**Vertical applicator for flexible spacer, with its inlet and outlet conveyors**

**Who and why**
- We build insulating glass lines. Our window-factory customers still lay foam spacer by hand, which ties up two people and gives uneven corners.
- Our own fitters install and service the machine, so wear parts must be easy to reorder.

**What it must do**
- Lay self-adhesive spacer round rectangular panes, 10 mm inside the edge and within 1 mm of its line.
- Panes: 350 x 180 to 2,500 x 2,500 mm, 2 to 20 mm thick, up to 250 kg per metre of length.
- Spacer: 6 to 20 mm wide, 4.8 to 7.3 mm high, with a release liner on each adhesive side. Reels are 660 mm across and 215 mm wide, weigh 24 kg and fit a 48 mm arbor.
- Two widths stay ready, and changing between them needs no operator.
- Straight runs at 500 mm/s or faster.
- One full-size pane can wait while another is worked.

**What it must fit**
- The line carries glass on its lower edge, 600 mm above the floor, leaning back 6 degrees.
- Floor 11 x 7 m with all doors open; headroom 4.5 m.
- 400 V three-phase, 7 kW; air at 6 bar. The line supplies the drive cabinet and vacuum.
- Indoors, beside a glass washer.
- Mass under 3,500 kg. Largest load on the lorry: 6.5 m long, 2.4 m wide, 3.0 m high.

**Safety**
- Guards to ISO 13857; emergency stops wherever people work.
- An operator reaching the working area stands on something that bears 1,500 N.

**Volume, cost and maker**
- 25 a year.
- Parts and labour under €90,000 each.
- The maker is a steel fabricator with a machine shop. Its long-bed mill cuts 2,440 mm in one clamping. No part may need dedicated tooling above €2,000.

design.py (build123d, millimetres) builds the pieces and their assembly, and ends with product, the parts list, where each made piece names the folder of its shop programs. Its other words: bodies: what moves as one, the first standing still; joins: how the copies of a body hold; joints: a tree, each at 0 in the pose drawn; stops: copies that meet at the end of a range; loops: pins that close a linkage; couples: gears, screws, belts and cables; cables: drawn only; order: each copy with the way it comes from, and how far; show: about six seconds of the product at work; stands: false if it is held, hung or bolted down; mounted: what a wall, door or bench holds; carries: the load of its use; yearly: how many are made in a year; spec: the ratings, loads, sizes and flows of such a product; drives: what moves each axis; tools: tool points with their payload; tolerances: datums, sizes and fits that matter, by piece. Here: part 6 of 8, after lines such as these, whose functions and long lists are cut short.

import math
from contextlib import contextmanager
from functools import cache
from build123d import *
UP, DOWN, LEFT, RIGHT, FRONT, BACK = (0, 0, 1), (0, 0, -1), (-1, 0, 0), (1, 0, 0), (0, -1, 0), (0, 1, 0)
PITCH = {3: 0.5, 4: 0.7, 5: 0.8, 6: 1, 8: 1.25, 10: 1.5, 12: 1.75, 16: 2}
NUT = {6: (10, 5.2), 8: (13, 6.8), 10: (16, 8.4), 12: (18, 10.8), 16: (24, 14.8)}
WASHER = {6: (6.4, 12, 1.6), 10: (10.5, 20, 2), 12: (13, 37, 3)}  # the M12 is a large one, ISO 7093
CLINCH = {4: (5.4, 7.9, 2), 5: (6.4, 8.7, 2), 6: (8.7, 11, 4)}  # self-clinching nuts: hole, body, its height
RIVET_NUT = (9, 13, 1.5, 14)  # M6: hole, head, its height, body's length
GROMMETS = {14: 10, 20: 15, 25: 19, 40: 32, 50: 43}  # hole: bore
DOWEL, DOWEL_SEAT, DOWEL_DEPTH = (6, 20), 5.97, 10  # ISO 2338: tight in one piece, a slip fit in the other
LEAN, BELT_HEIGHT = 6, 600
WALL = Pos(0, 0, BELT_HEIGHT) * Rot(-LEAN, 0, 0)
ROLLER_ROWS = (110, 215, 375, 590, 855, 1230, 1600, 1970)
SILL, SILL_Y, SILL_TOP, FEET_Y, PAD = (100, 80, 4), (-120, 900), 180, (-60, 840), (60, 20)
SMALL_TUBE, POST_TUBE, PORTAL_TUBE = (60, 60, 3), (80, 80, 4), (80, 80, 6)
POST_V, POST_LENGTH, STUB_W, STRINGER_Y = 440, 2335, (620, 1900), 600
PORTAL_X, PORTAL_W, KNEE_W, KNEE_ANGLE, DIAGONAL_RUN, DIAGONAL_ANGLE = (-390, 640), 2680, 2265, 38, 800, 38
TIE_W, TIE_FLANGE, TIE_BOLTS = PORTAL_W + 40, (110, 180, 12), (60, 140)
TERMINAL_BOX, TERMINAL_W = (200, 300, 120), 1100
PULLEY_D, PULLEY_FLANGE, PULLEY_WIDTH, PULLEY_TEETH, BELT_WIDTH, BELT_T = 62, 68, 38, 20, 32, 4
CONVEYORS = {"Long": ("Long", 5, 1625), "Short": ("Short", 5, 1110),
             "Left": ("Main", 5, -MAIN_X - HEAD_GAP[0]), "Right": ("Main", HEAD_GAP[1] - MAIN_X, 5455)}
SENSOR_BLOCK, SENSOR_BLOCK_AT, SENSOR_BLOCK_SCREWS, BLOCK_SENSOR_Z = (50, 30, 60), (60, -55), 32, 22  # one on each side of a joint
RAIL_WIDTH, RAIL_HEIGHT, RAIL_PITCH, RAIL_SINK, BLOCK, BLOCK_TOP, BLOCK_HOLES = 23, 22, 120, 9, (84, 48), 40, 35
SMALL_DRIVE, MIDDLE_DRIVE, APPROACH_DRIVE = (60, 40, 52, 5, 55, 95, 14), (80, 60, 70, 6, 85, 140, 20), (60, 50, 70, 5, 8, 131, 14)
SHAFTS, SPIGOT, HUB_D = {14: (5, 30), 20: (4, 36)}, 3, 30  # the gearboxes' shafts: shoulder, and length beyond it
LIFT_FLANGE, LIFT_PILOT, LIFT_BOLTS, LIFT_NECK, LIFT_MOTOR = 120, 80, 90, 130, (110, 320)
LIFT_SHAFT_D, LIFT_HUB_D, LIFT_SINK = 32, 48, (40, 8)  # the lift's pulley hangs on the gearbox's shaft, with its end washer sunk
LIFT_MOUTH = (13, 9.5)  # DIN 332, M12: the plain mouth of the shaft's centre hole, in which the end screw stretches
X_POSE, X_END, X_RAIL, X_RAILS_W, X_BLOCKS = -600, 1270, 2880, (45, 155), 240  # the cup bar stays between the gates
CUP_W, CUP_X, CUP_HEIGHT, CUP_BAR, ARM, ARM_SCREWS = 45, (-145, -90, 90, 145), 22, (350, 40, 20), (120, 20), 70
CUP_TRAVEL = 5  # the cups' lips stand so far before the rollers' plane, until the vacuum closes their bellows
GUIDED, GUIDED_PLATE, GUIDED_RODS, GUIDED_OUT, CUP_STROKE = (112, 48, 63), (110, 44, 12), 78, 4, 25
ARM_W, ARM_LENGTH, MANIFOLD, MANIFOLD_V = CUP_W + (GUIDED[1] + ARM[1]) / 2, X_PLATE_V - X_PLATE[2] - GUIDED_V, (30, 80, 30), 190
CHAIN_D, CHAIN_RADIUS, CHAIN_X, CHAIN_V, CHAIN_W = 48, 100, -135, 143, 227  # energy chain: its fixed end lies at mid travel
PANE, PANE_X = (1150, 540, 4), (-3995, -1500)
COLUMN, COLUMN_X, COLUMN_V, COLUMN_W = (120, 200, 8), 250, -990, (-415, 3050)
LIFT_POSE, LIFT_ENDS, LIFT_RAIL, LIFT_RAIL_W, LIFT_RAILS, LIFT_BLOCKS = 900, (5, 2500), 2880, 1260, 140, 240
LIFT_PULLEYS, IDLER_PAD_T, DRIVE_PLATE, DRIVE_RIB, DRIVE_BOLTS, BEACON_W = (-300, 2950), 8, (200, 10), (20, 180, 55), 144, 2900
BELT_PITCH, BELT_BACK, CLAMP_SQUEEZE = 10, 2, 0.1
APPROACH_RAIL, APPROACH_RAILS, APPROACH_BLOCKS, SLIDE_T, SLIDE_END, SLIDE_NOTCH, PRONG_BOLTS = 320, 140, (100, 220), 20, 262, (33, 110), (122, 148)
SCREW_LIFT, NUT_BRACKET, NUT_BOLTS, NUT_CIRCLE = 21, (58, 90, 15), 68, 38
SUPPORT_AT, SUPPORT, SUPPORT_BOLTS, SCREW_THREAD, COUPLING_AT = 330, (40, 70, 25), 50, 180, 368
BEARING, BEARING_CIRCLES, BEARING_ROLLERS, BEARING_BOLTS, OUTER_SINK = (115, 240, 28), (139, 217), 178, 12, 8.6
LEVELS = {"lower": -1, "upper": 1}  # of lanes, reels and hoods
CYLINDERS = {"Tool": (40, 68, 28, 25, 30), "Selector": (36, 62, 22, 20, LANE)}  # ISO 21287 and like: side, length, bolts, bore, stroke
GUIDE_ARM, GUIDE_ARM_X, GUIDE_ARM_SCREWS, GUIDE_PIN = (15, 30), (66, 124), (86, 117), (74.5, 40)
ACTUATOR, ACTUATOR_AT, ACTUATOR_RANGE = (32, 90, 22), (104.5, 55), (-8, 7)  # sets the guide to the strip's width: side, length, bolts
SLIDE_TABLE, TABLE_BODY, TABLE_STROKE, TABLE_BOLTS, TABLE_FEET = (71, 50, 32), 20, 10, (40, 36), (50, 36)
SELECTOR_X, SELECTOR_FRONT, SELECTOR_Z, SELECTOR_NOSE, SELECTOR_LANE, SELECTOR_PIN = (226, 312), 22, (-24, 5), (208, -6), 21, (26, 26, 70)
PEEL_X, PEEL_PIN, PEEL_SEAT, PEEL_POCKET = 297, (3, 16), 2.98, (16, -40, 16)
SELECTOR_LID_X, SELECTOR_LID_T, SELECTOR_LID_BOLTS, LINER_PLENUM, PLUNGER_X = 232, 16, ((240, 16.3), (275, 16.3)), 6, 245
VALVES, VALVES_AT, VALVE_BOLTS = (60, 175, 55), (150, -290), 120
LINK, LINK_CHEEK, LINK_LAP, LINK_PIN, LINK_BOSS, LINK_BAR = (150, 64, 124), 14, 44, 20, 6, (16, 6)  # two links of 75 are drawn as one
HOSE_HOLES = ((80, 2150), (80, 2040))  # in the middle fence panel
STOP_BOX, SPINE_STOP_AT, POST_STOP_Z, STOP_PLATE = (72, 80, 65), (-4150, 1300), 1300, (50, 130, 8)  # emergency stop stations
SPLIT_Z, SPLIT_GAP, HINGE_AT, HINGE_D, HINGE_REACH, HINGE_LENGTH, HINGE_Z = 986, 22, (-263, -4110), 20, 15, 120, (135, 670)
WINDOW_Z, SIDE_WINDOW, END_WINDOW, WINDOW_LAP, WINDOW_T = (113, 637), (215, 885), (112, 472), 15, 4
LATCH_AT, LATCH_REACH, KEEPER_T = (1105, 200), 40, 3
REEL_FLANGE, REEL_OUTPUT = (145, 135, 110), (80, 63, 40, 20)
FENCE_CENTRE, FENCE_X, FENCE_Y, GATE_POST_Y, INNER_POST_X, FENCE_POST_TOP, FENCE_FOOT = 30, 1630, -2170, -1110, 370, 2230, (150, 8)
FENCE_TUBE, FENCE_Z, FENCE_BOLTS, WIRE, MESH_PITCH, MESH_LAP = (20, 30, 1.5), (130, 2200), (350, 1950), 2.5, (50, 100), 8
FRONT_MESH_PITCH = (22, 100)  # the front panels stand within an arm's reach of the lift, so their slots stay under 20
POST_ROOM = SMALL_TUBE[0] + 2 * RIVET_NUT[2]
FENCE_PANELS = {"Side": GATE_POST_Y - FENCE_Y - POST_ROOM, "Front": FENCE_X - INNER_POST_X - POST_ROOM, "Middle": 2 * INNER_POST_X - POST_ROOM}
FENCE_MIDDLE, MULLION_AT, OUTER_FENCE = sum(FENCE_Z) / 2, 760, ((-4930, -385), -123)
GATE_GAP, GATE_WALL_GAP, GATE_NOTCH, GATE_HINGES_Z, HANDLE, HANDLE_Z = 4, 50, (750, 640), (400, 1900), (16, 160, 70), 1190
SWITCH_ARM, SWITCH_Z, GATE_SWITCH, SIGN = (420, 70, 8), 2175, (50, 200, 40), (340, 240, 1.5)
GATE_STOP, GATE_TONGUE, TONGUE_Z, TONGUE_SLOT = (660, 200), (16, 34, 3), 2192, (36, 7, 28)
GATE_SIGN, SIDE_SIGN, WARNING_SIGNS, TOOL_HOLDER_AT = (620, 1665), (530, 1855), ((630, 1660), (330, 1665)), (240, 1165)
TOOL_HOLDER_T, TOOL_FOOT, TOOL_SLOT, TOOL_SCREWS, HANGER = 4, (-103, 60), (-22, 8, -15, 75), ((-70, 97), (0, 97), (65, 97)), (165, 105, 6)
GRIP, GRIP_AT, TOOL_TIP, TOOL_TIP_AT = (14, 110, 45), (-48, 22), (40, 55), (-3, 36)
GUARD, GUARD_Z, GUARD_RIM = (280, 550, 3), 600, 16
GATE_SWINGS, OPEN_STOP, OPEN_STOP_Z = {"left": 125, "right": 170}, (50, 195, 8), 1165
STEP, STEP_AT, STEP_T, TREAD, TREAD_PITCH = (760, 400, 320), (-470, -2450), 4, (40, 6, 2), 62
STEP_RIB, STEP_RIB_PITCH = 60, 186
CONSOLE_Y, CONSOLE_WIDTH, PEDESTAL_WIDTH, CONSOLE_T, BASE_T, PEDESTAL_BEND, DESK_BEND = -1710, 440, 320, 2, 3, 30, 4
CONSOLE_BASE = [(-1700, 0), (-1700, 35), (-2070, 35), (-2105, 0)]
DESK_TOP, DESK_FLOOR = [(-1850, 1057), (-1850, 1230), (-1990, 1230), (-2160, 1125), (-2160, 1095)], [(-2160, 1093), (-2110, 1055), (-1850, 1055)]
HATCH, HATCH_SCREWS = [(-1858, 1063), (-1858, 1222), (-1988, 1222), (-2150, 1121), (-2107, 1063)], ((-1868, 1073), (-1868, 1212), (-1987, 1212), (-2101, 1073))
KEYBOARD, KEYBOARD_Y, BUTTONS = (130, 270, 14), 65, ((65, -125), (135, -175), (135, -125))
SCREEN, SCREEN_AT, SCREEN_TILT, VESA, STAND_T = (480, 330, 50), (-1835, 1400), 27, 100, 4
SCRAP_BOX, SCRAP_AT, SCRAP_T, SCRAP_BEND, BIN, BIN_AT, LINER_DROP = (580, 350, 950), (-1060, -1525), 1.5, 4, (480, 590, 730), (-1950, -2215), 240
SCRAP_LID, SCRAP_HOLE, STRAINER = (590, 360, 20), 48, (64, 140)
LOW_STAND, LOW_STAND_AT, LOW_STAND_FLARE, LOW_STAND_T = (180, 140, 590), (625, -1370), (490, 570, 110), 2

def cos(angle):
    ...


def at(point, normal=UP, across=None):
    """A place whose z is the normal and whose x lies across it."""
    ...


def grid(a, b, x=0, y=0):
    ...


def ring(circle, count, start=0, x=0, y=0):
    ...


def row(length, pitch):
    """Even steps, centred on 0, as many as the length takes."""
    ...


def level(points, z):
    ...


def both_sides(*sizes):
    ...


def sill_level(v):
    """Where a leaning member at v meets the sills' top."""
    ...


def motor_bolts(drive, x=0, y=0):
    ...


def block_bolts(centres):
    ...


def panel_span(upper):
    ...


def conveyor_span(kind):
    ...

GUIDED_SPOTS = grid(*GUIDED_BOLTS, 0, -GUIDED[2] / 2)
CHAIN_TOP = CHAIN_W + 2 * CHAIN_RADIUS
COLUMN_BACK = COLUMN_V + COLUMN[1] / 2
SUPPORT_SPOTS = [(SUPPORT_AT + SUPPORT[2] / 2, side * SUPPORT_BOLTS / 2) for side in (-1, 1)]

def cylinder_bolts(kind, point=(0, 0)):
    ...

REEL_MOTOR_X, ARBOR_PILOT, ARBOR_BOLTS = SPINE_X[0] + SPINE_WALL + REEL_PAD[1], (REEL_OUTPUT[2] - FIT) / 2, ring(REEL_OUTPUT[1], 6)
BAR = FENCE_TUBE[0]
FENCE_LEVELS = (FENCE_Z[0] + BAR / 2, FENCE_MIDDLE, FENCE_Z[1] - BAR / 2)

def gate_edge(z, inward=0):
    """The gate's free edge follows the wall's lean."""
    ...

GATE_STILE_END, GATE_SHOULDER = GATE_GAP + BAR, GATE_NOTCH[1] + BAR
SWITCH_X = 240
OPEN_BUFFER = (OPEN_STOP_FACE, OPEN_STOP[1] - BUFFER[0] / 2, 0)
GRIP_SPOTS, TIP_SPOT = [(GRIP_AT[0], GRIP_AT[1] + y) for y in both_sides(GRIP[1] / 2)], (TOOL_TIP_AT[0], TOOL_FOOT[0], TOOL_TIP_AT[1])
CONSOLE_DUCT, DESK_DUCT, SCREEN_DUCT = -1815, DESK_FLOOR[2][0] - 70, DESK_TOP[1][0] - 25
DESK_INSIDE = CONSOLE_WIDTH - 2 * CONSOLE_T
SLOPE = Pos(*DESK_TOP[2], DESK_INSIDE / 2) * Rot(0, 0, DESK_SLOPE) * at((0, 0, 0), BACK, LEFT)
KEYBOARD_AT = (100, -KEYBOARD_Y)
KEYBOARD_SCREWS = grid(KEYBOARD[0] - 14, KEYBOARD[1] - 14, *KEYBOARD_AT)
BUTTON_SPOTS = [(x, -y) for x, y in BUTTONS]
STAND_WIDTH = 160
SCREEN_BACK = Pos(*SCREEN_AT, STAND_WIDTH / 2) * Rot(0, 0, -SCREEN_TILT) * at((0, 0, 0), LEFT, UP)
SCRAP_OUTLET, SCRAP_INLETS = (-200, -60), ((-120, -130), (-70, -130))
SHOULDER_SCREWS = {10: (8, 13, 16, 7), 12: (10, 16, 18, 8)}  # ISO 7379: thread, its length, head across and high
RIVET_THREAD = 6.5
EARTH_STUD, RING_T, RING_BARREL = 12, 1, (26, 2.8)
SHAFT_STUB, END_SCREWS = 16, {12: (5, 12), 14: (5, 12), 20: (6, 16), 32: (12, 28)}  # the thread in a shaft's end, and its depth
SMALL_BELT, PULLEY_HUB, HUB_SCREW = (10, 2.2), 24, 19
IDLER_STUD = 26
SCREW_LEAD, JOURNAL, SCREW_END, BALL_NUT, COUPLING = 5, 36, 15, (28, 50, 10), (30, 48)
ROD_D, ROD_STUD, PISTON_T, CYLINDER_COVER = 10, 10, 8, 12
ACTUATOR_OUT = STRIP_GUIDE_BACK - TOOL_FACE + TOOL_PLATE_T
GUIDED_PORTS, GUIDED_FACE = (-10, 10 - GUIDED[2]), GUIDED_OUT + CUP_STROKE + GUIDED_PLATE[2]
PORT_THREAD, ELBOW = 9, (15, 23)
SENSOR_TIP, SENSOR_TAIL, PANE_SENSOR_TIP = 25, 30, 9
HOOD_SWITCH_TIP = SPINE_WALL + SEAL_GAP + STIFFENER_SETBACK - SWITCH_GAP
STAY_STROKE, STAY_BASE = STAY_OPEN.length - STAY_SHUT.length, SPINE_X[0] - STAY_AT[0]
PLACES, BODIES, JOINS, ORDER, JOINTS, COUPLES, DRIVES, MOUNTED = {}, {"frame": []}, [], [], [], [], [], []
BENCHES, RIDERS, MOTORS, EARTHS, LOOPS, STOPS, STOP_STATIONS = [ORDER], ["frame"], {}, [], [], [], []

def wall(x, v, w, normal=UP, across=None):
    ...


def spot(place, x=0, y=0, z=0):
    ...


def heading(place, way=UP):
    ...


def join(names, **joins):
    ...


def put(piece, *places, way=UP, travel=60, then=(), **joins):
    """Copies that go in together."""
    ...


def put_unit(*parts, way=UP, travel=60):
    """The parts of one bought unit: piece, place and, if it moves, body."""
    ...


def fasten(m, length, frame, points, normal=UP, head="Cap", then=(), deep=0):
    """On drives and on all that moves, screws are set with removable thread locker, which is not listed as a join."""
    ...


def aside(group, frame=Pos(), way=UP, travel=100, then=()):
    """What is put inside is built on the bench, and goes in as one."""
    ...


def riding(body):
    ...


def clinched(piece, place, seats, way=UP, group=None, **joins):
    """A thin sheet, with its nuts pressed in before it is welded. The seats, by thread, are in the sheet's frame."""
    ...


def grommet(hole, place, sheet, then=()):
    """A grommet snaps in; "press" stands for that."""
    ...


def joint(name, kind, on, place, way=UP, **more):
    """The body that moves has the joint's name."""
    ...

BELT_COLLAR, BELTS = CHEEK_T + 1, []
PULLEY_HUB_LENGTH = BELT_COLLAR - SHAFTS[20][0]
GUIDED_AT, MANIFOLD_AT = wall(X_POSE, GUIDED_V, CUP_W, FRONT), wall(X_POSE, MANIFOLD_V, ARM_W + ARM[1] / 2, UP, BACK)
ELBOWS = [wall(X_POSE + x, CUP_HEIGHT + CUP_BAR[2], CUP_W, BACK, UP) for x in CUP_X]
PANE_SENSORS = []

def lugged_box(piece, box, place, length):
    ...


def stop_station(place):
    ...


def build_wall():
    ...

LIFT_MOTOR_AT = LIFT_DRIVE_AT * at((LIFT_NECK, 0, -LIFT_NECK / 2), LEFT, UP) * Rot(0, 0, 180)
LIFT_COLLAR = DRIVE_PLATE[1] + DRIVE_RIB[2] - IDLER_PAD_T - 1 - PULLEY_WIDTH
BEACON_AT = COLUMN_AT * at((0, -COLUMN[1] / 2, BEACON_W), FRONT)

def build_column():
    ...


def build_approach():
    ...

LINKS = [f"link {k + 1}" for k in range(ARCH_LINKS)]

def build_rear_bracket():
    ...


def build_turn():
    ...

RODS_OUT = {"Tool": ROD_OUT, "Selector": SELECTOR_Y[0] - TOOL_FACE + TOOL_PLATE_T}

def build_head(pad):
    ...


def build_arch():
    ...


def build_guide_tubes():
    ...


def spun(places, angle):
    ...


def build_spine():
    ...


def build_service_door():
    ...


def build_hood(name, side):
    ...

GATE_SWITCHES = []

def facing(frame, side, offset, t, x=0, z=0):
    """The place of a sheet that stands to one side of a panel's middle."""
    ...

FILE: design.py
def gate_places(side):
    """A gate's frame, its hinges, and the arm on its post."""
    half = FENCE_TUBE[1] / 2
    frame = at((FENCE_CENTRE + side * (FENCE_X - SMALL_TUBE[0] / 2 + half + WIRE), GATE_POST_Y + SMALL_TUBE[0] / 2, 0), UP, BACK)
    return frame, [frame * Pos(HINGE_REACH, -side * (half + HINGE_REACH), z) for z in GATE_HINGES_Z], facing(frame, side, half + WIRE, SWITCH_ARM[2], 0, SWITCH_Z)


OPEN_STOP_AT = Pos(*spot(gate_places(-1)[1][0])[:2], OPEN_STOP_Z) * Rot(0, 0, GATE_SWINGS["left"])
POST_STOP_AT = at((FENCE_CENTRE + FENCE_X, FENCE_Y - SMALL_TUBE[0] / 2, POST_STOP_Z), FRONT)


def fence_post(number, place, piece="Fence post", gate=0, guard=False, stop=False):
    """gate: the side whose gate it carries."""
    with aside(f"fence post {number}"):
        MOUNTED.append(put("Fence foot", place))
        post = put(piece, place, weld=MOUNTED[-1])
        if gate:
            _, hinges, arm = gate_places(gate)
            put("Hinge pin half", *spun(hinges, 180), way=LEFT, weld=post)
            put("Switch arm", arm, way=(0, 0, -gate), weld=post)
        if gate < 0:
            put("Open stop", OPEN_STOP_AT, way=BACK, weld=post)
        if stop:
            put("Stop plate", POST_STOP_AT, weld=post)
        if guard:
            guard = place * at((-SMALL_TUBE[0] / 2 - GUARD[2], 10 - SMALL_TUBE[0] / 2, GUARD_Z), RIGHT)
            put("Guard pane", guard * Pos(0, 0, -WINDOW_T), way=DOWN, travel=10, glue=put("Guard frame", guard, way=DOWN, travel=10, weld=post))
    put("Tube plug", place * Pos(0, 0, FENCE_POST_TOP), travel=20, press=post)
    return post


HOSE_GROMMETS = []


def build_tool_holder(place, rail):
    put("Tool hanger", place * Pos(0, 0, -HANGER[2]), weld=rail)
    with aside("tool holder", place):
        put("Tool holder", place)
        put("Grip", place * at((*GRIP_AT, TOOL_HOLDER_T), UP, BACK))
        fasten(6, 16, place, level(GRIP_SPOTS, 0), DOWN, "Button")
        put("Tool tip", place * at(TIP_SPOT, FRONT), travel=20)
        put("Nut M8", place * at(TIP_SPOT, BACK) * Pos(0, 0, TOOL_HOLDER_T), travel=12, then=[(0, -80, 0)])
    fasten(6, 10, place, level(TOOL_SCREWS, TOOL_HOLDER_T), head="Button")


def fence_panel(kind, place, posts, sign=None, holder=False):
    frame, length, half = place * Pos(POST_ROOM / 2, 0, 0), FENCE_PANELS[kind], FENCE_TUBE[1] / 2
    for post, x, way in zip(posts, (-RIVET_NUT[2], length + RIVET_NUT[2]), (RIGHT, LEFT)):
        put("Rivet nut", *[frame * at((x, 0, z), way) for z in FENCE_BOLTS], travel=20, crimp=post)
    with aside(f"fence panel {len(PLACES.get('Fence stile', [])) // 2 + 1}", frame, BACK if kind == "Side" else FRONT):
        stiles = [put("Fence stile", frame * Pos(BAR / 2, 0, 0))]
        rails = put(f"{kind} fence rail", *[frame * Pos(BAR, 0, z) for z in FENCE_LEVELS[::2 if kind == "Middle" else 1]], way=RIGHT, weld=stiles)
        stiles.append(put("Fence stile", frame * Pos(length - BAR / 2, 0, 0) * Rot(0, 0, 180), way=LEFT, weld=rails))
        for k in range(2) if kind == "Side" else ():
            put("Fence mullion", frame * Pos(MULLION_AT, 0, FENCE_LEVELS[k] + BAR / 2), way=FRONT, weld=rails[k:k + 2])
        if kind == "Middle":
            pane = put("Fence pane", facing(frame, -1, half, WINDOW_T), glue=stiles + rails)
            for x, z in HOSE_HOLES:
                HOSE_GROMMETS.append(facing(frame, -1, half + WINDOW_T, 0, x, z))
                grommet(25, HOSE_GROMMETS[-1], pane)
        else:
            mesh = put(f"{kind} mesh", facing(frame, 1, half, WIRE), way=DOWN, weld=stiles + rails[::2])
        if sign:
            piece, point, turn = sign
            put(piece, facing(frame, 1, half - SIGN[2], SIGN[2], *point) * Rot(0, 0, turn), weld=mesh)
        if holder:
            build_tool_holder(facing(frame, -1, half, 0, *TOOL_HOLDER_AT), rails[1])
    for x, way in ((FENCE_TUBE[2], RIGHT), (length - FENCE_TUBE[2], LEFT)):
        fasten(6, 20, frame, [(x, 0, z) for z in FENCE_BOLTS], way, deep=BAR)


def build_gate(hand, side):
    name, half, out, (frame, hinges, arm) = f"{hand} gate", FENCE_TUBE[1] / 2, -side, gate_places(side)
    inward, outward = (UP, DOWN) if out > 0 else (DOWN, UP)
    with aside(name, travel=50), riding(name):
        stile = put("Gate stile", frame * Pos(GATE_GAP + BAR / 2, 0, FENCE_Z[0]))
        rails = [put(f"Gate {kind} rail", frame * Pos(GATE_STILE_END, 0, z), way=RIGHT, weld=stile) for kind, z in zip(("bottom", "middle", "top"), FENCE_LEVELS)]
        lower = put("Gate notch stile", frame * Pos(GATE_NOTCH[0] - BAR / 2, 0, FENCE_Z[0]), way=RIGHT, weld=rails[0])
        shoulder = put("Gate notch rail", frame * Pos(GATE_NOTCH[0] - BAR, 0, GATE_NOTCH[1] + BAR / 2), weld=lower)
        edge_at = frame * Pos(gate_edge(GATE_SHOULDER, BAR / 2), 0, GATE_SHOULDER) * Rot(0, 0, -90) * Rot(-LEAN, 0, 0)
        edge = put("Gate edge", edge_at, way=RIGHT, weld=[shoulder, *rails[1:]])
        mesh = put("Gate mesh", facing(frame, -out, half, WIRE), way=inward, weld=[stile, edge, *rails[::2]])
        put("Sign plate", facing(frame, -out, half - SIGN[2], SIGN[2], *GATE_SIGN), way=outward, weld=mesh)
        put("Gate handle", edge_at * at((-out * half, 0, HANDLE_Z - GATE_SHOULDER), (-out, 0, 0), UP), weld=edge)
        put("Gate tongue", frame * at((SWITCH_X, side * half, TONGUE_Z - GATE_TONGUE[2] / 2), UP, (side, 0, 0)), way=BACK, weld=rails[2])
        put("Hinge socket half", *spun(hinges, 90 * side), way=LEFT, weld=stile)
    stop = frame * Pos(GATE_STOP[0], side * (half + WIRE + SMALL_TUBE[0] / 2), 0)
    with aside(f"{name} stop", stop, (0, side, 0)):
        MOUNTED.append(put("Fence foot", stop))
        post = put("Gate stop", stop * Pos(0, 0, FENCE_FOOT[1]), weld=MOUNTED[-1])
    put("Tube plug", stop * Pos(0, 0, FENCE_FOOT[1] + GATE_STOP[1]), travel=20, press=post)
    GATE_SWITCHES.append(arm * at((SWITCH_X, 0, SWITCH_ARM[2] if out > 0 else 0), inward, BACK))
    lugged_box("Gate switch", GATE_SWITCH, GATE_SWITCHES[-1], 10)
    joint(name, "hinge", "frame", hinges[0], (0, 0, out), range=[0, GATE_SWINGS[hand]], lifts_off=True, holds_by="hand")
    STOPS.append({"joint": name, "at": 0, "between": [mesh, post]})
    if side < 0:
        STOPS.append({"joint": name, "at": GATE_SWINGS[hand], "between": [rails[1], put("Buffer", OPEN_STOP_AT * at(OPEN_BUFFER, RIGHT), travel=30)]})


def build_fence():
    """The plant's own fence closes off the back of the wall."""
    corners = [(-FENCE_X, GATE_POST_Y, -90), *[(x, FENCE_Y, 0) for x in (-FENCE_X, -INNER_POST_X, INNER_POST_X)], (FENCE_X, FENCE_Y, 90), (FENCE_X, GATE_POST_Y, 90)]
    outer = Pos(*OUTER_FENCE[0], 0) * Rot(0, 0, OUTER_FENCE[1])
    places = [*[Pos(FENCE_CENTRE + x, y, 0) * Rot(0, 0, turn) for x, y, turn in corners], outer, outer * Pos(FENCE_PANELS["Front"] + POST_ROOM, 0, 0)]
    fittings = {1: {"gate": -1}, 3: {"piece": "Dark fence post"}, 5: {"stop": True}, 6: {"gate": 1}, 7: {"guard": True}}
    posts = [fence_post(number, place, **fittings.get(number, {})) for number, place in enumerate(places, 1)]
    signs = {0: ("Sign plate", SIDE_SIGN, 90), 1: ("Warning plate", WARNING_SIGNS[0], 0), 6: ("Warning plate", WARNING_SIGNS[1], 0)}
    for k, kind in (*enumerate(("Side", "Front", "Middle", "Front", "Side")), (6, "Front")):
        fence_panel(kind, places[k], posts[k:k + 2], signs.get(k), k == 1)
    stop_station(POST_STOP_AT * Pos(0, 0, STOP_PLATE[2]))
    build_gate("left", -1)
    build_gate("right", 1)


def build_step():
    (length, width, height), frame = STEP, Pos(*STEP_AT, 0)
    middle = (height - STEP_T) / 2
    with aside("step"):
        top = put("Step top", frame * Pos(0, 0, height - STEP_T))
        sides = [put("Step side", frame * at((0, side * (width / 2 - STEP_T), middle), (0, side, 0)), weld=top) for side in (-1, 1)]
        MOUNTED.extend(sides)
        for side in (-1, 1):
            put("Step end", frame * at((side * (length / 2 - STEP_T), 0, middle), (side, 0, 0)), weld=[top, *sides])
        put("Step rib", *[frame * at((x - STEP_T / 2, 0, height - STEP_T - STEP_RIB / 2), RIGHT) for x in row(3 * STEP_RIB_PITCH, STEP_RIB_PITCH)], way=FRONT, travel=300, weld=[top, *sides])


def console_sheet(width, inset=0):
    return at((0, CONSOLE_Y + width / 2 - inset, 0), FRONT)


DESK_SLOPE_AT, SCREEN_PLACE = console_sheet(DESK_INSIDE) * SLOPE, console_sheet(STAND_WIDTH) * SCREEN_BACK


def build_console():
    with aside("console"):
        base = put("Console base", console_sheet(CONSOLE_WIDTH))
        MOUNTED.append(base)
        edge = (CONSOLE_WIDTH - PEDESTAL_WIDTH) / 2
        for inset in (edge, CONSOLE_WIDTH - edge - BASE_T, 0, CONSOLE_WIDTH - BASE_T):
            put("Base rib", console_sheet(CONSOLE_WIDTH, inset), way=FRONT, travel=40, weld=base)
        walls = [put(f"Pedestal {side}", console_sheet(PEDESTAL_WIDTH, CONSOLE_T), way=BACK, weld=base) for side in ("front", "back")]
        cheeks = [put("Pedestal side", console_sheet(PEDESTAL_WIDTH, inset), way=way, weld=[base, *walls]) for inset, way in ((0, DOWN), (PEDESTAL_WIDTH - CONSOLE_T, UP))]
        floor = put("Desk floor", console_sheet(DESK_INSIDE), way=BACK, weld=cheeks)
        top = clinched("Desk top", console_sheet(DESK_INSIDE), {4: [SLOPE * at((*p, -CONSOLE_T), DOWN) for p in KEYBOARD_SCREWS]}, BACK, weld=floor)
        clinched("Desk service side", console_sheet(CONSOLE_WIDTH), {4: [Pos(*p, CONSOLE_T) for p in HATCH_SCREWS]}, DOWN, weld=[top, floor])
        end = put("Desk side", console_sheet(CONSOLE_WIDTH, CONSOLE_WIDTH - CONSOLE_T), weld=[top, floor])
        put("Paper holder", console_sheet(CONSOLE_WIDTH, CONSOLE_WIDTH), weld=end)
        put("Screen stand", console_sheet(STAND_WIDTH), way=BACK, weld=top)
        grommet(40, at((CONSOLE_DUCT, CONSOLE_Y, CONSOLE_BASE[1][1] - BASE_T), DOWN), base)
    grommet(40, Pos(DESK_DUCT, CONSOLE_Y, DESK_FLOOR[2][1] + CONSOLE_T), floor, [(0, 0, 50), (0, CONSOLE_WIDTH, 0)])
    grommet(20, Pos(SCREEN_DUCT, CONSOLE_Y, DESK_TOP[1][1]), top)
    for piece, point in zip(("Emergency stop", "Start button", "Reset button"), BUTTON_SPOTS):
        nut = DESK_SLOPE_AT * at((*point, -CONSOLE_T), DOWN)
        put(piece, DESK_SLOPE_AT * Pos(*point, 0))
        put("Button nut", nut, travel=47, then=[heading(nut.inverse(), (0, CONSOLE_WIDTH, 0))])
    hatch = console_sheet(CONSOLE_WIDTH, -CONSOLE_T)
    put("Desk hatch", hatch, way=DOWN)
    fasten(4, 8, hatch, level(HATCH_SCREWS, 0), DOWN, "Button")
    put("Keyboard", DESK_SLOPE_AT * Pos(*KEYBOARD_AT, 0))
    fasten(4, 16, DESK_SLOPE_AT, level(KEYBOARD_SCREWS, KEYBOARD[2] - 4), head="Button")
    screen, glass = put_unit(("Screen", SCREEN_PLACE), ("Screen glass", SCREEN_PLACE * Pos(0, 0, SCREEN[2] - 2)))
    join([glass], glue=screen)
    fasten(4, 12, SCREEN_PLACE, level(grid(VESA, VESA), -STAND_T), DOWN)


SCRAP_LID_AT = Pos(*SCRAP_AT, SCRAP_BOX[2])
BLOWER_AT, COUPLING_LIES = SCRAP_LID_AT * Pos(*SCRAP_OUTLET, SCRAP_T), at((-2060, -1290, 11), LEFT)


def build_scrap_box():
    frame = Pos(*SCRAP_AT, 0)
    with aside("scrap box"):
        box = put("Scrap box", frame)
        MOUNTED.append(box)
        back = put("Scrap box back", frame * at((0, SCRAP_BOX[1] / 2, 0), FRONT), way=DOWN, weld=box)
        put("Scrap box floor", frame, way=DOWN, weld=[box, back])
    with aside("scrap lid", travel=180):
        lid = put("Scrap box lid", SCRAP_LID_AT, rests=[box, back])
        for x, way in ((-SCRAP_LID[0] / 2, DOWN), (SCRAP_LID[0] / 2 - SCRAP_T, UP)):
            put("Scrap lid end", SCRAP_LID_AT * at((x, 0, 0), RIGHT), way=way, weld=lid)
        put("Air conveyor", BLOWER_AT)
        put("Strainer", BLOWER_AT * at((0, 0, -SCRAP_T), DOWN))
        for point in SCRAP_INLETS:
            grommet(25, SCRAP_LID_AT * Pos(*point, SCRAP_T), lid)


def build_low_stand():
    (_, depth, height), t, frame = LOW_STAND, LOW_STAND_T, Pos(*LOW_STAND_AT, 0)
    with aside("low stand"):
        back = put("Stand side", frame * at((0, depth / 2, 0), FRONT))
        ends = put("Stand end", *[frame * Rot(0, 0, turn) * at((0, depth / 2 - t, 0), FRONT) for turn in (0, 180)], weld=back)
        front = put("Stand side", frame * at((0, t - depth / 2, 0), FRONT), weld=ends)
        put("Stand top", frame * Pos(0, 0, height - t), weld=[back, front, *ends])
    MOUNTED.append(back)


def build_earths():
    for place in EARTHS:
        for piece, z in (("Ring terminal", 1), ("Washer M6", 1 + RING_T), ("Nut M6", 1 + RING_T + WASHER[6][2])):
            put(piece, place * Pos(0, 0, z), travel=20)


def build_loose_things():
    put("Hose coupling", COUPLING_LIES, way=LEFT)
    MOUNTED.append(put("Waste bin", Pos(*BIN_AT, 0)))
    put("Bin liner", Pos(*BIN_AT, 0), travel=260, rests=MOUNTED[-1])
    spots = [(WALL.inverse() * place).position for place in PLACES["Wall roller"]]
    backing = [f"Wall roller-{k}" for k, p in enumerate(spots, 1) if 0 < p.X - PANE_X[0] < PANE[0] and abs(p.Z - ROLLER_ROWS[2]) < 1]
    put("Pane", wall(PANE_X[0], 0, 0, FRONT), way=BACK, rests=["Short belt-1", *backing])
    with riding("glass travel"):  # The cups' vacuum holds the second pane; it is listed with their carriage
        put("Pane", wall(PANE_X[1], 0, 0, FRONT), way=BACK)


build_wall()
build_column()
build_approach()
build_head(build_turn())
build_rear_bracket()
build_fence()
build_arch()
build_spine()
for hood_level in LEVELS.items():
    build_hood(*hood_level)
build_service_door()
build_step()
build_console()
build_scrap_box()
build_guide_tubes()
build_low_stand()
build_earths()
build_loose_things()


# ---------------------------------------------------------------- What each piece is made of, or bought as

STEEL, SHEET, ALUMINIUM = "mild steel S235", "steel DC01", "aluminium 6061-T6"
GREY, DARK, WHITE, BLACK, BLUE, RED = "#b4b8ba paint", "#44464a paint", "#ececea paint", "#1c1c1e paint", "#3a6690 paint", "#d0342a paint"
NON_STICK = "#3a3c3a paint"
MADE = {
    (STEEL, GREY): """Sill, Foot pad, Leg, Post, Stub, Upright, Long stringer, Short stringer, Main stringer, Lifting eye, Long belt beam, Short belt beam,
        Left belt beam, Right belt beam, Drive cheek, Idler cheek, Cover rib, Suction beam, Suction rail seat, Buffer lug, Portal post, Portal beam, Portal knee,
        Portal diagonal, Tie, Tie flange, Tie gusset, Foot beam, Column stub, Stub flange, Column flange, Column, Column cap, Lift rail seat, Idler pad, Drive plate,
        Boom, Rear bracket, Cable tray, Chain seat, Guide post, Guide plate, Guide tube, Arch bracket, Arch post, Long wall rail, Short wall rail, Main wall rail,
        Chain trough, Drive rib, Jack lug, Foot arm, Rear riser, Beam post, Portal riser, Lower backing bar, Middle backing bar, Upper backing bar, Gap bar,
        Rack seat, Nip guard""",
    (STEEL, WHITE): """Reel wall, Service wall, Spine skid, Strip duct, Station plate, Reel pad, Sag plate, Hinge strip, Latch keeper, Fence post, Fence foot, Guard frame,
        Console base, Screen stand, Paper holder, Gate stop, Roller lug, Door ledge, Stop plate, Open stop, Base rib""",
    (STEEL, BLACK): """Fence stile, Side fence rail, Front fence rail, Middle fence rail, Fence mullion, Gate stile, Gate edge, Gate top rail, Gate middle rail,
        Gate bottom rail, Gate notch rail, Gate notch stile, Switch arm, Long slot cover, Short slot cover, Left slot cover, Right slot cover, Tool hanger""",
    (STEEL, DARK): "Head disc, Drum, Head beam, Deck pad, Cable bar",
    (STEEL, RED): "Lifting lug, Gate handle, Tool holder",
    (STEEL, "zinc steel"): "Twist bracket, Reel clamp, Chain bracket, Edge bracket, Hub foot, Hub web, Strip tube, Hub sleeve, Hub ring, Floor bracket",
    (STEEL, BLUE): "Hood stiffener, Stay lug",
    (SHEET, WHITE): """Long cover, Short cover, Left cover, Right cover, Service door, Spine shell, Spine floor, Spine back, Sign plate, Pedestal side, Pedestal front,
        Pedestal back, Desk top, Desk floor, Desk side, Desk service side, Desk hatch, Cover end""",
    (SHEET, GREY): "Control box, Control box lid, Scrap box, Scrap box back, Scrap box floor, Scrap box lid, Scrap lid end",
    (SHEET, "#84888c paint"): "Stand side, Stand end, Stand top",
    (SHEET, BLUE): "Hood face, Upper hood shell, Lower hood shell, Hood shelf, Hood back",
    (SHEET, BLACK): "Gap strip",
    (SHEET, "#e8c81e paint"): "Warning plate",
    ("aluminium 5052-H32", "#5a5b5e paint"): """Long lower panel, Long upper panel, Short lower panel, Short upper panel, Left lower panel, Left upper panel,
        Right lower panel, Right upper panel""",
    ("aluminium 5052-H32", "aluminium"): "Step top, Step side, Step end, Step rib",
    (ALUMINIUM, "anodised aluminium"): """Suction carriage, Motor shelf, Suction arm, Cup bar, Feed spacer, Lift carriage, Belt clamp, Entry post, Approach slide,
        Nut bracket, Motor bracket, Bearing plate, Deck, Feed block, Feed roller, Fan post, Roller block, Tool plate, Metering roller, Nose bracket, Clamp plate, Metering rim,
        Metering carrier, Nip stand, Selector lid, Guide arm, Bell mouth, Lead in post""",
    (ALUMINIUM, NON_STICK): "Selector, Strip guide",
    ("steel C45", "blackened steel"): "Ring gear, Turn pinion, Lower feed shaft, Upper feed shaft, Reel arbor",
    ("tool steel O1", "steel"): "Punch, Knife",
    ("tool steel O1", "nickel"): "Die",  # electroless, with PTFE in it
    ("PTFE", "white plastic"): "Press roller, Trailing roller",
    ("acetal (POM)", "white plastic"): "Guide roller, Arch roller, Backing roller, Sensor block",
    ("acrylic", "clear"): "Side window, End window, Guard pane, Fence pane",
    ("FR4", "green"): "Head board"}


def thread(m, points, z0, z1, male=False, pitch=None):
    return [{"male": male, "d": m, "pitch": pitch or PITCH[m], "from": [x, y, z0], "to": [x, y, z1]} for x, y in points]


def stud(m, z0, z1, pitch=None):
    return thread(m, [(0, 0)], z0, z1, True, pitch)


def bought(what, material, finish, grams, threads=None, **more):
    return {"bought": what, "material": material, "finish": finish, "grams": grams, **({"threads": threads} if threads else {}), **more}


def motor_entries(kind, what, drive_size, grams):
    what, m, d = f"{what}, PTC thermal protector", drive_size[3], drive_size[6]
    return {f"{kind} motor": bought(what, "aluminium", "black paint", grams, thread(m, motor_bolts(drive_size), 0, -2 * m - 2)),
            f"{kind} motor shaft": bought(what, "steel", "steel", round(0.55 * d * d), shaft_end(d, sum(SHAFTS[d])))}


def shaft_end(d, end, mouth=0):
    return thread(END_SCREWS[d][0], [(0, 0)], end - mouth, end - END_SCREWS[d][1])


def belt_entry(centres, kind=""):
    length = 2 * centres + BELT_PITCH * PULLEY_TEETH
    return bought(f"{kind}timing belt 32 AT10, steel cord, nylon-faced teeth, {length} long", "TPU", "#4a4640 plastic", round(0.19 * length), flexible=True)


LIFT_SHAFT = (LIFT_COLLAR - PULLEY_HUB_LENGTH, SHAFTS[20][1])
RAILS, LIFT_SERVO = "profile rail and carriage 25", "servo motor 2 kW 400 V with brake and multiturn encoder, on a right-angle gearbox 10:1 with a 32 mm shaft on taper roller bearings, 6000 N radial, PTC thermal protector"
RACK_SET, BALL_SCREW, SUPPORT_UNIT = "rack and pinion set, module 2, 25 teeth", "ball screw 16 x 5 with flange nut", "fixed bearing unit for a 12 mm screw end"
IDLER, HINGE, LATCH = "idler pulley AT10, 20 teeth, on sealed ball bearings, M12 stud", "lift-off hinge for welding, drop profile 20 x 25, 120 long, pin 12", "quarter-turn latch with L handle"
TURN_BEARING, MONITOR = "crossed roller bearing 115 x 240 x 28, bolted, sealed", "panel computer 21 inch 24 V 40 W, VESA 100"
AIR_CYLINDERS = {kind: f"compact air cylinder {bore} x {stroke}, M6 rod end" for kind, (*_, bore, stroke) in CYLINDERS.items()}
SERVO = "servo motor 0.4 kW 400 V with brake and multiturn encoder, PTC thermal protector"
REEL_DRIVE = "servo gearmotor 0.25 kW 400 V, planetary 50:1 with flange output on taper roller bearings, with encoder, PTC thermal protector"
AIR_TABLE, STAY = "air cylinder with slide table, twin bore 12, stroke 10", "telescopic friction stay with wall bracket, 60 N, end stop"
GUIDED_UNIT, INTERLOCK = "guided air cylinder 32 x 25, two guide rods", "guard locking switch 24 V, two channels"
ENERGY_CHAIN = "energy chain, inside 96 x 52, R220, without camber, with locking ends and an M10 insert at every second pin"
GUIDE_ACTUATOR = "electric cylinder 32, stroke 15, 24 V 15 W, self-locking lead screw, with encoder and driver, M6 rod end"
SCREW_STANDARDS = {"Cap": "ISO4762", "Button": "ISO7380", "Countersunk": "ISO10642", "Set": "ISO4026", "Hex": "ISO4017"}

BOUGHT = {
    **{name: {"bought": f"{SCREW_STANDARDS[name.split()[0]]} {name.split()[-1]}"} for name in PLACES if name.split(" screw M")[0] in SCREW_STANDARDS},
    **{f"Shoulder screw {d}x{length}": bought(f"shoulder screw {d} x {length}, M{SHOULDER_SCREWS[d][0]}, ISO 7379, 12.9", "alloy steel 12.9", "blackened steel", grams,
                                              stud(SHOULDER_SCREWS[d][0], 0, -SHOULDER_SCREWS[d][1])) for d, length, grams in ((10, 40, 39), (10, 120, 88), (12, 50, 67), (12, 100, 111))},
    **{f"Nut M{m}": {"bought": f"ISO4032 M{m}"} for m in NUT}, **{f"Washer M{m}": {"bought": f"ISO7089 M{m}"} for m in (6, 10)},
    **{f"Clinch nut M{m}": {"bought": f"CLINCH M{m}"} for m in CLINCH}, "Lock nut M12x1": {"bought": "ISO4035 M12x1"},
    "Rivet nut": bought("blind rivet nut M6, flat head, sheet 0.5-3, steel", "steel", "zinc steel", 4.3, thread(6, [(0, 0)], RIVET_THREAD - RIVET_NUT[3], -RIVET_NUT[3])),
    "Earth stud": bought("weld stud M6 x 12, ISO 13918 PT, steel 4.8, copper plated", STEEL, "copper", 2.4, stud(6, 2, EARTH_STUD)),
    "Ring terminal": bought("bare cable lug for M6, 6 mm2", "copper", "tin", 2),
    **{name: {"bought": f"ISO2338 {d}x{length}"} for name, (d, length) in (("Selector pin", (6, SELECTOR_PIN[2])), ("Guide pin", (6, GUIDE_PIN[1])), ("Peel pin", PEEL_PIN), ("Dowel", DOWEL))},
    "Standoff": {"bought": "STANDOFF M3x10"},
    "Feed bearing outer ring": {"bought": "BEARING 6001"}, "Feed bearing inner ring": {"bought": "BEARING 6001"},
    "End washer M5": bought("large or penny washer M5, 20 x 1.5, zinc steel", "steel", "zinc steel", 3.4),
    "End washer M6": bought("large or penny washer M6, 30 x 1.5, zinc steel", "steel", "zinc steel", 8),
    "Washer M12": bought("large or penny washer ISO7093 M12, 37 x 3, zinc steel", "steel", "zinc steel", 22),
    "Feed key": bought("parallel key DIN6885 A 4 x 4 x 20, steel C45", "steel C45", "steel", 2.4),
    "Roller bush": bought("flanged plain bush 10 x 12 x 15, flange 18, plastic", "PA6-GF30", "dark grey plastic", 1),
    "Levelling foot": bought("levelling foot M16 x 100, steel base 80, 800 kg", "steel", "zinc steel", 520, stud(16, 0, 100)),
    "Buffer": bought("rubber buffer 50 x 40 M10, one stud", "rubber", "black rubber", 135, stud(10, 0, -25)),
    "Tube plug": bought("tube end plug or cap, plug for tube 60 x 60 x 2-3", "LDPE", "black plastic", 20),
    "Tube bush": bought("tube end bush for round tube 25 x 1.5, bore 18", "LDPE", "#b4b8ba plastic", 2),
    "Star knob": bought("star knob 63, M12x30 stud, DIN 6336", "PA6-GF30", "black plastic", 110, stud(12, 0, -30)),
    **motor_entries("Belt", "servo gearmotor 1 kW 400 V, planetary 15:1, with encoder", MIDDLE_DRIVE, 5900),
    **motor_entries("Suction", "servo gearmotor 0.75 kW 400 V, planetary 12:1, with multiturn encoder", MIDDLE_DRIVE, 5400),
    **motor_entries("Turn", "servo gearmotor 0.75 kW 400 V, planetary 10:1, with brake and multiturn encoder", MIDDLE_DRIVE, 5600),
    **motor_entries("Feed", "servo gearmotor 100 W 48 V, planetary 10:1, with encoder", SMALL_DRIVE, 1500),
    **motor_entries("Metering", "servo gearmotor 100 W 48 V, planetary 10:1, with encoder", SMALL_DRIVE, 1500),
    "Approach motor": bought(SERVO, "aluminium", "black paint", 1800), "Approach motor shaft": bought(SERVO, "steel", "steel", 108),
    "Reel motor": bought(REEL_DRIVE, "aluminium", "black paint", 6500),
    "Reel motor shaft": bought(REEL_DRIVE, "steel", "steel", 1250, thread(6, ARBOR_BOLTS, REEL_OUTPUT[3], REEL_OUTPUT[3] - 12)),
    "Lift gearbox": bought(LIFT_SERVO, "aluminium", "#9a9ea2 paint", 9500, thread(8, grid(LIFT_BOLTS, LIFT_BOLTS), 0, -18)),
    "Lift motor": bought(LIFT_SERVO, "aluminium", "black paint", 11000),
    "Lift motor shaft": bought(LIFT_SERVO, "steel", "steel", 440, shaft_end(LIFT_SHAFT_D, sum(LIFT_SHAFT), LIFT_MOUTH[1])),
    "Drive pulley": bought("timing pulley AT10, 20 teeth, 32 mm belt, bore 20, keyway", "aluminium", "aluminium", 260),
    "Lift pulley": bought("timing pulley AT10, 20 teeth, 32 mm belt, bore 32, keyway, counterbored 40 x 8", "aluminium", "aluminium", 210),
    "Idler pulley": bought(IDLER, "aluminium", "aluminium", 300), "Idler axle": bought(IDLER, "steel", "zinc steel", 135, stud(12, 0, -IDLER_STUD)),
    **{f"{kind} belt": belt_entry(conveyor_span(kind)) for kind in CONVEYORS}, "Lift belt": belt_entry(LIFT_PULLEYS[1] - LIFT_PULLEYS[0], "open-ended "),
    "Slide strip": bought("UHMW-PE wear strip 30 x 10 x 500, countersunk", "HDPE", "white plastic", 140),
    **{f"{kind} glide strip": bought(f"self-adhesive polyamide glide strip 40 x 2.5, bevelled, {high - low} long", "PA6", "#5a5b5e plastic", round(0.095 * (high - low)))
       for kind, (low, high) in (("Lower", panel_span(False)), ("Upper", panel_span(True)))},
    "Feed pulley": bought("timing pulley T5, 20 teeth, 10 mm belt, bore 12", "aluminium", "aluminium", 32,
                          [{"male": False, "d": 4, "pitch": PITCH[4], "from": [PULLEY_HUB / 2, 0, HUB_SCREW], "to": [6, 0, HUB_SCREW]}]),
    "Feed belt": bought("timing belt 10 T5, 280 long", "TPU", "black plastic", 7, flexible=True),
    "Motor pulley": bought("timing pulley T5, 20 teeth, 10 mm belt, bore 14, keyway", "aluminium", "aluminium", 48),
    "Tyre": bought("roller sleeve of soft cellular polyurethane, 63 x 87 x 21", "foam", "#c8b070 plastic", 21),
    **{f"{kind} rail": bought(RAILS, "steel", "steel", round(3.21 * length)) for kind, length in (("Suction", X_RAIL), ("Lift", LIFT_RAIL), ("Approach", APPROACH_RAIL))},
    "Rail block": bought(RAILS, "steel", "steel", 510, thread(6, block_bolts([(0, 0)]), BLOCK_TOP, BLOCK_TOP - 8)),

    "Rail brake": bought("rail brake for size 25, spring applied, released by air at 6 bar, holds 2200 N", "steel", "nickel", 900, thread(6, block_bolts([(0, 0)]), BLOCK_TOP, BLOCK_TOP - 8)),
    "Rack": bought(RACK_SET, "steel C45", "blackened steel", 15600), "Rack pinion": bought(RACK_SET, "steel C45", "blackened steel", 350),
    "Ball screw": bought(BALL_SCREW, "steel", "steel", 320, stud(12, JOURNAL - 14, JOURNAL, 1)), "Ball nut": bought(BALL_SCREW, "steel", "steel", 230),
    "Screw support": bought(SUPPORT_UNIT, "steel", "blackened steel", 420,
                            [{"male": False, "d": 6, "pitch": PITCH[6], "from": [SCREW_LIFT, y, SUPPORT[2] / 2], "to": [SCREW_LIFT - 14, y, SUPPORT[2] / 2]} for _, y in SUPPORT_SPOTS]),
    "Screw support ring": bought(SUPPORT_UNIT, "steel", "steel", 90),
    "Coupling": bought("bellows coupling with clamp hubs, 10 and 14 mm", "aluminium", "aluminium", 65),
    "Turn bearing outer ring": bought(TURN_BEARING, "steel", "steel", 3971),
    "Turn bearing inner ring": bought(TURN_BEARING, "steel", "steel", 2829, thread(8, ring(BEARING_CIRCLES[0], BEARING_BOLTS), 0, BEARING[2])),
    **{f"{kind} cylinder": bought(what, "aluminium", "aluminium", 10 * CYLINDERS[kind][3], thread(5, cylinder_bolts(kind), 0, -11)) for kind, what in AIR_CYLINDERS.items()},
    **{f"{kind} cylinder rod": bought(AIR_CYLINDERS[kind], "stainless steel", "steel", 50, stud(6, out, out + ROD_STUD)) for kind, out in RODS_OUT.items()},
    "Slide table body": bought(AIR_TABLE, "aluminium", "aluminium", 200, thread(5, grid(*TABLE_FEET), 0, 11)),
    "Slide table": bought(AIR_TABLE, "aluminium", "aluminium", 150, thread(5, grid(*TABLE_BOLTS), SLIDE_TABLE[2], SLIDE_TABLE[2] - 11)),
    "Strip plunger": bought("spring plunger M8 x 22, acetal pin, 3 mm travel, 2 to 4 N", "stainless steel", "steel", 6, stud(8, 6, -SELECTOR_LID_T)),
    "Guided cylinder": bought(GUIDED_UNIT, "aluminium", "aluminium", 750,
                              [{"male": False, "d": 8, "pitch": PITCH[8], "from": [x, GUIDED[1] / 2, z], "to": [x, GUIDED[1] / 2 - 12, z]} for x, z in GUIDED_SPOTS]),
    "Guided cylinder slide": bought(GUIDED_UNIT, "steel", "steel", 850, thread(8, [(side * ARM_SCREWS / 2, 0) for side in (-1, 1)], GUIDED_FACE, GUIDED_FACE - 16)),
    "Suction cup": bought(f"vacuum suction cup 50 mm, bellows of {CUP_TRAVEL} mm travel, inner stop, nitrile, M10 x 1 male, 100 N", "rubber NBR", "black rubber", 25, stud(10, 0, -PORT_THREAD, 1)),
    "Hose elbow": bought("push-in elbow M10 x 1, 6 mm tube, swivelling", "brass", "nickel", 14, stud(10, 0, -PORT_THREAD, 1)),
    "Vacuum manifold": bought("push-in manifold, one 8 mm and four 6 mm tubes, each with a check valve that shuts off an open cup", "PBT-GF30", "black plastic", 70),
    "Air conveyor": bought("in-line air conveyor 32 mm, 6 bar, M48 x 1.5", "aluminium", "aluminium", 420, stud(SCRAP_HOLE, 0, -12, 1.5)),
    "Strainer": bought("suction strainer, M48 x 1.5 female, 2 mm mesh", "PA6", "light grey plastic", 45, thread(SCRAP_HOLE, [(0, 0)], 0, 9, pitch=1.5)),
    "Filter regulator": bought("filter regulator G1/4 with gauge and wall bracket, 12 mm push-in ports", "aluminium", "#d8dad6 paint", 380),
    "Guide actuator": bought(GUIDE_ACTUATOR, "aluminium", "black paint", 260, thread(5, grid(ACTUATOR[2], ACTUATOR[2]), 0, -11)),
    "Guide actuator rod": bought(GUIDE_ACTUATOR, "stainless steel", "steel", 40, stud(6, ACTUATOR_OUT, ACTUATOR_OUT + ROD_STUD)),
    "Chain link": bought(ENERGY_CHAIN, "PA6-GF30", "#66686c plastic", 400, thread(10, [(LINK[0], 0)], -LINK_BOSS, LINK_CHEEK)),
    **{f"Chain {part} end": bought(ENERGY_CHAIN, "PA6-GF30", "#66686c plastic", 310) for part in ("fixed", "moving")},
    "Grip": bought("bow handle 14 x 110, M6", "PA6-GF30", "black plastic", 35, thread(6, [(x, 0) for x in both_sides(GRIP[1] / 2)], 0, 15)),
    "Tool tip": bought("polyurethane buffer 40 x 55, conical, M8 stud", "TPU", "#e8b41e plastic", 70, stud(8, 0, -14)),
    "Hose coupling": bought("self-sealing quick coupling for an 8 mm air hose", "brass", "brass", 80),
    "Valve island": bought("valve island, five 5/2 valves 24 V 1 W, the last with a precision regulator 0.5 to 6 bar", "aluminium", "#3c4046 paint", 930, thread(6, [(0, side * VALVE_BOLTS / 2) for side in (-1, 1)], 0, 13)),
    "Sensor": bought("reflective light barrier M12, 24 V PNP", "brass", "chrome", 35, stud(12, 0, -SENSOR_TIP, 1)),
    "Joint sensor": bought("reflective light barrier M12, plastic barrel, 24 V PNP", "PBT-GF30", "#e8c81e plastic", 15, stud(12, 0, -SENSOR_TIP, 1)),
    "Pane sensor": bought("capacitive sensor M12, flush, 24 V PNP, 8 mm", "PBT-GF30", "#e8c81e plastic", 20, stud(12, 0, -PANE_SENSOR_TIP, 1)),
    "Hood switch": bought("inductive safety switch M12, 24 V, two channels, 4 mm", "stainless steel", "steel", 35, stud(12, 0, -HOOD_SWITCH_TIP, 1)),
    **{f"Grommet {hole}": bought(f"rubber grommet for a {hole} mm hole, {hole} x {bore}", "rubber EPDM", "black rubber", hole // 8) for hole, bore in GROMMETS.items()},
    "Hood seal": bought("self-adhesive soft foam sealing tape 12 x 10, 4.2 m", "foam", "black rubber", 40),
    "Cable gland": bought("cable gland M20 x 1.5, cable 7 to 13 mm, nylon", "PA6", "light grey plastic", 11, stud(20, 0, -9, 1.5)),
    "Gland nut": bought("gland locknut M20 x 1.5, nylon", "PA6", "light grey plastic", 2, thread(20, [(0, 0)], 0, 6, pitch=1.5)),
    "Terminal box": bought("connector box 200 x 300 x 120, IP65, with earth bar, and sockets for 400 V, 48 V, 24 V, bus, air, vacuum and exhaust", "steel", GREY, 4500),
    "Junction box": bought("junction box 130 x 150 x 70, IP65, 24 V", "PC", "#e4e4e0 plastic", 600),
    "Button station": bought("push button station, three buttons, 24 V, IP65", "PC", "#e4e4e0 plastic", 350),
    "Stop station": bought("emergency stop station, mushroom button, two NC contacts 24 V, IP65", "PC", "#e8c81e plastic", 200),
    "Gate switch": bought(INTERLOCK, "PA6-GF30", "black plastic", 450), "Gate tongue": bought("straight steel tongue 16 x 3 for a guard lock", STEEL, "steel", 13),
    "Emergency stop": bought("mushroom emergency stop for a 22 mm hole, two NC contacts 24 V", "PA6", "#d0281e plastic", 50, stud(22, 0, -16, 1.5)),
    "Start button": bought("industrial push button 22 mm, momentary, flush, 1 NO, green", "PA6", "#28a050 plastic", 30, stud(22, 0, -16, 1.5)),
    "Reset button": bought("industrial push button 22 mm, momentary, flush, 1 NO, yellow", "PA6", "#e8c81e plastic", 30, stud(22, 0, -16, 1.5)),
    "Button nut": bought("panel nut M22 x 1.5", "PA6", "black plastic", 2, thread(22, [(0, 0)], 0, 6, pitch=1.5)),
    "Beacon": bought("LED signal lamp 24 V 3 W, green", "PC", "#40e070 plastic", 300, stud(8, 0, -10)),
    "Screen": bought(MONITOR, "aluminium", WHITE, 6000, thread(4, grid(VESA, VESA), 0, 10)), "Screen glass": bought(MONITOR, "glass", "#3c3a58 paint", 490),
    "Keyboard": bought("panel keyboard, USB 5 V", "ABS", "#b8b8c4 plastic", 450),
    "Wall roller": bought("push-in wall roller for a 50 x 20 slot", "PA6", "#2e2c28 plastic", 18),
    "Gap roller": bought("stud roller 22 x 12, M8, polyurethane tyre on a sealed bearing", "steel", "#c8b070 plastic", 30, stud(8, 0, -12)),
    **{f"{kind} mesh": bought(f"welded wire mesh {pitch} x 100 x 2.5, {FENCE_PANELS[kind]} wide", "steel", BLACK, round(grams * FENCE_PANELS[kind]))
       for kind, pitch, grams in (("Side", MESH_PITCH[0], 2.4), ("Front", FRONT_MESH_PITCH[0], 4.4))},
    "Gate mesh": bought("welded wire mesh 50 x 100 x 2.5, cut to the gate", "steel", BLACK, 2400),
    "Hinge pin half": bought(HINGE, STEEL, "steel", 190), "Hinge socket half": bought(HINGE, STEEL, "steel", 115),
    "Latch housing": bought(LATCH, "zinc", "black paint", 80, stud(22, 0, 1 - LATCH_REACH, 1.5)), "Latch handle": bought(LATCH, "zinc", "black paint", 200, thread(6, [(0, 0)], -LATCH_REACH, 16 - LATCH_REACH)),
    "Latch nut": bought("thin nut M22 x 1.5, steel", "steel", "zinc steel", 12, thread(22, [(0, 0)], 0, 6, pitch=1.5)),
    "Latch tongue": bought("latch tongue 45, with lead-in", "steel", "zinc steel", 24),
    "Stay bracket": bought(STAY, "steel", "zinc steel", 130, [{"male": False, "d": 6, "pitch": PITCH[6], "from": [STAY_BASE, y, 0], "to": [STAY_BASE - 10, y, 0]} for y in both_sides(20)]),
    "Stay tube": bought(STAY, "steel", "zinc steel", 180), "Stay rod": bought(STAY, "steel", "zinc steel", 140),
    "Spacer reel": bought("reel of flexible foam spacer", "foam", "#26262a plastic", 24000, prop=True),
    "Pane": bought("float glass pane 4 mm", "glass", "clear", 6200, prop=True),
    # Bin and liner only stand by the machine
    "Waste bin": bought("waste bin 120 l", "HDPE", "#74747e plastic", 5000, prop=True), "Bin liner": bought("bin liner", "LDPE", "#c8ccd8 plastic", 300, prop=True)}

PIECES = {name: {"folder": name.lower().replace(" ", "_"), "material": material, "finish": finish}
          for (material, finish), names in MADE.items() for name in map(str.strip, names.split(","))} | BOUGHT
for name, like, finish in (("Dark fence post", "Fence post", BLACK), ("Door handle", "Gate handle", WHITE)):
    PIECES[name] = PIECES[like] | {"finish": finish}


# ---------------------------------------------------------------- Cables, hoses and the two strips

CABLES = []
POWER, ENCODER, SIGNAL, AIR, PALE, STRIP = "#f08a1e rubber", "#3f9a46 rubber", "#606468 rubber", "#2a46b4 plastic", "#c8c4b4 plastic", "#30302e rubber"
EARTH, CHAIN_BLACK = "#9ac030 rubber", "#202022 plastic"
SERVO_LEADS = ((8, POWER), (6, ENCODER))


def on(body, frame, *points):
    return [(body, (frame * Pos(*p)).position) for p in points]


def fixed(*points):
    return on("frame", Pos(), *points)


def leaning(*points):
    return on("frame", WALL, *points)


def cable(d, finish, route, bend=100):
    """A route is a list of corners, each on its body; the corners are rounded. A stretch that starts on a chain link stays on it."""
    through = []
    for k, ((body, p), (other, q)) in enumerate(zip(route, route[1:])):
        way, back = (q - p).normalized(), min(bend, (q - p).length / 2)
        for owner, point in ((body, p + way * back * (k > 0)), (body if body in LINKS else other, q - way * back * (k < len(route) - 2))):
            if not through or (point - Vector(through[-1][1])).length > 1:
                through.append([owner, [round(c, 2) for c in point], [round(c, 4) for c in way]])
    CABLES.append({"d": d, "finish": finish, "through": through})


def plug(body, motor, drive_size, k, lead=60):
    """The last two corners: over a motor's power (k = 0) or encoder socket, and on it."""
    side, z = drive_size[0], 25 - drive_size[4] - drive_size[5]
    return on(body, MOTORS[motor], *[((2 * k - 1) * side / 4, side / 2 + 20 + out, z) for out in (lead, 0)])


OUTLET_X, OUTLET_W, FLOOR_RUN = PORTAL_X[0] - POST_TUBE[0] / 2 - TERMINAL_BOX[2] / 2, TERMINAL_W - TERMINAL_BOX[1] / 2, 12


def to_floor(x, v, z=FLOOR_RUN):
    """Out of the connector box, down behind the wall."""
    return leaning((x, v, OUTLET_W), (x, v, sill_level(v) - (SILL_TOP - z) / cos(LEAN)))


def across_floor(lane, x, y):
    start = OUTLET_X - 50 + 9 * lane
    return to_floor(start, 410, 6) + fixed((start, -700 - 9 * lane, 6), (x, -700 - 9 * lane, 6), (x, y, 6))


def wire_wall():
    for n, name in enumerate(BELTS):
        for k, (d, finish) in enumerate(SERVO_LEADS):
            x, v, w = OUTLET_X - 44 + 22 * n, 500 + 14 * k, -190 - 24 * min(n, 4 - n) - 11 * k
            tip = (WALL.inverse() * Pos(plug("frame", name, MIDDLE_DRIVE, k)[1][1])).position
            cable(d, finish, leaning((x, v, OUTLET_W), (x, v, w), (tip.X, v, w), (tip.X, tip.Y, w), tip))
    for n, sensor in enumerate(PANE_SENSORS):
        x, v, w, tail = OUTLET_X - 45 + 10 * n, 488, -100 - 5 * n, (WALL.inverse() * sensor * Pos(0, 0, SENSOR_TAIL)).position
        cable(4, SIGNAL, leaning((x, v, OUTLET_W), (x, v, w), (tail.X, v, w), (tail.X, 120, w), (tail.X, 120, tail.Z), tail), 20)
    for n, sensor in enumerate(PLACES["Joint sensor"]):
        x, side, tail = OUTLET_X - 45 + 10 * n, 2 * (n % 2) - 1, (sensor * Pos(0, 0, SENSOR_TAIL)).position
        gap, v, w = tail.X - side * (SENSOR_BLOCK_AT[0] - 3), 488, -300 - 5 * n
        cable(4, SIGNAL, leaning((x, v, OUTLET_W), (x, v, w), (gap, v, w), (gap, -100, w)) + fixed((gap, tail.Y - 30, tail.Z), tail + (0, -30, 0), tail), 20)
    top = TERMINAL_W + TERMINAL_BOX[1] / 2
    for k, (d, finish) in enumerate(((11, POWER), (6, ENCODER), (5, SIGNAL))):
        x, v, w = OUTLET_X - 14 * k, POST_V - 14 * k, TIE_W + 90
        route = leaning((x, v, top), (x, v, w), (COLUMN_X - 28 + 14 * k, v, w), (COLUMN_X - 28 + 14 * k, -480, w))
        if k < 2:
            route += on("frame", LIFT_MOTOR_AT, *[((2 * k - 1) * LIFT_MOTOR[0] / 4, LIFT_MOTOR[0] / 2 + 20 + out, -60) for out in (90, 0)])
        else:
            route += leaning((COLUMN_X + 90, COLUMN_BACK + 60, w)) + on("frame", BEACON_AT, (90, 0, 15), (45, 0, 15))
        cable(d, finish, route)


def through_chain(lane):
    """From the connector box to the energy chain's fixed end, and through it to the suction carriage."""
    shift, bend = 6 * (lane - 2), CHAIN_X - CHAIN_RADIUS - (X_END - X_POSE) / 2
    start = [(OUTLET_X, 360, OUTLET_W - shift), (OUTLET_X, 360, 720), (OUTLET_X, CHAIN_V, 720), (60, CHAIN_V, 720), (60, 78, 560), (60, 78, CHAIN_W), (-40, CHAIN_V, CHAIN_W)]
    route = leaning(*start, (bend, CHAIN_V, CHAIN_W), (bend, CHAIN_V, CHAIN_TOP)) + on("glass travel", WALL, (X_POSE + CHAIN_X, CHAIN_V, CHAIN_TOP))
    return [(body, p + Vector(heading(WALL, (shift, shift, shift)))) for body, p in route]


def wire_suction():
    # The energy chain is drawn as a round sleeve over its five leads
    cable(CHAIN_D, CHAIN_BLACK, leaning((CHAIN_X + 40, CHAIN_V, CHAIN_W)) + through_chain(2)[-3:], CHAIN_RADIUS)
    for k, (d, finish) in enumerate(SERVO_LEADS):
        cable(d, finish, through_chain(k + 1) + plug("glass travel", "suction pinion", MIDDLE_DRIVE, k, 97))
    ends = [on("glass travel", MANIFOLD_AT, *[(6, -20, MANIFOLD[2] + out) for out in (100, 0)]),
            *[on("glass travel", GUIDED_AT, *[(GUIDED[0] / 2 + 14 + out, 0, z) for out in (50, 0)]) for z in GUIDED_PORTS]]
    for k, (lane, d, end) in enumerate(zip((0, 3, 4), (8, 6, 6), ends)):
        x, w = X_POSE + 110 + 14 * k, CHAIN_TOP + 6 * (lane - 2)
        down = on("glass travel", WALL, (x, CHAIN_V + 6 * (lane - 2), w), (x, 228, w), (x, 228, CUP_W if k else 300))
        cable(d, AIR, through_chain(lane) + down + end)
    for elbow, x in zip(ELBOWS, row(MANIFOLD[1], 20)):
        rise = ARM_W + ARM[1] / 2 + MANIFOLD[2] - 10 - CUP_W
        end = on("glass travel", MANIFOLD_AT, *[(-MANIFOLD[0] / 2 - out, -x, MANIFOLD[2] - 10) for out in (60 - abs(x), 0)])
        cable(6, AIR, on("cups", elbow, (ELBOW[1], 0, ELBOW[0]), (rise, 0, ELBOW[0])) + end, 30)


def wire_earths():
    """Green and yellow, 6 mm2, from the earth bar in the connector box to each stud."""
    for k, place in enumerate(EARTHS):
        x, (tip, near) = OUTLET_X - 40 + 14 * k, on("frame", place, *[(RING_BARREL[0] + out, 0, 1 + RING_BARREL[1]) for out in (0, 70)])
        end = near[1]
        run = [(x, 680 + 8 * k, 4), (end.X, 680 + 8 * k, 4)] if end.Y > 0 else [(x, 230 + 8 * k, 4), (480 + 8 * k, 230 + 8 * k, 4), (480 + 8 * k, end.Y + 60, 4)]
        cable(5, EARTH, to_floor(x, 530, 4) + fixed(*run) + [near, tip], 60)
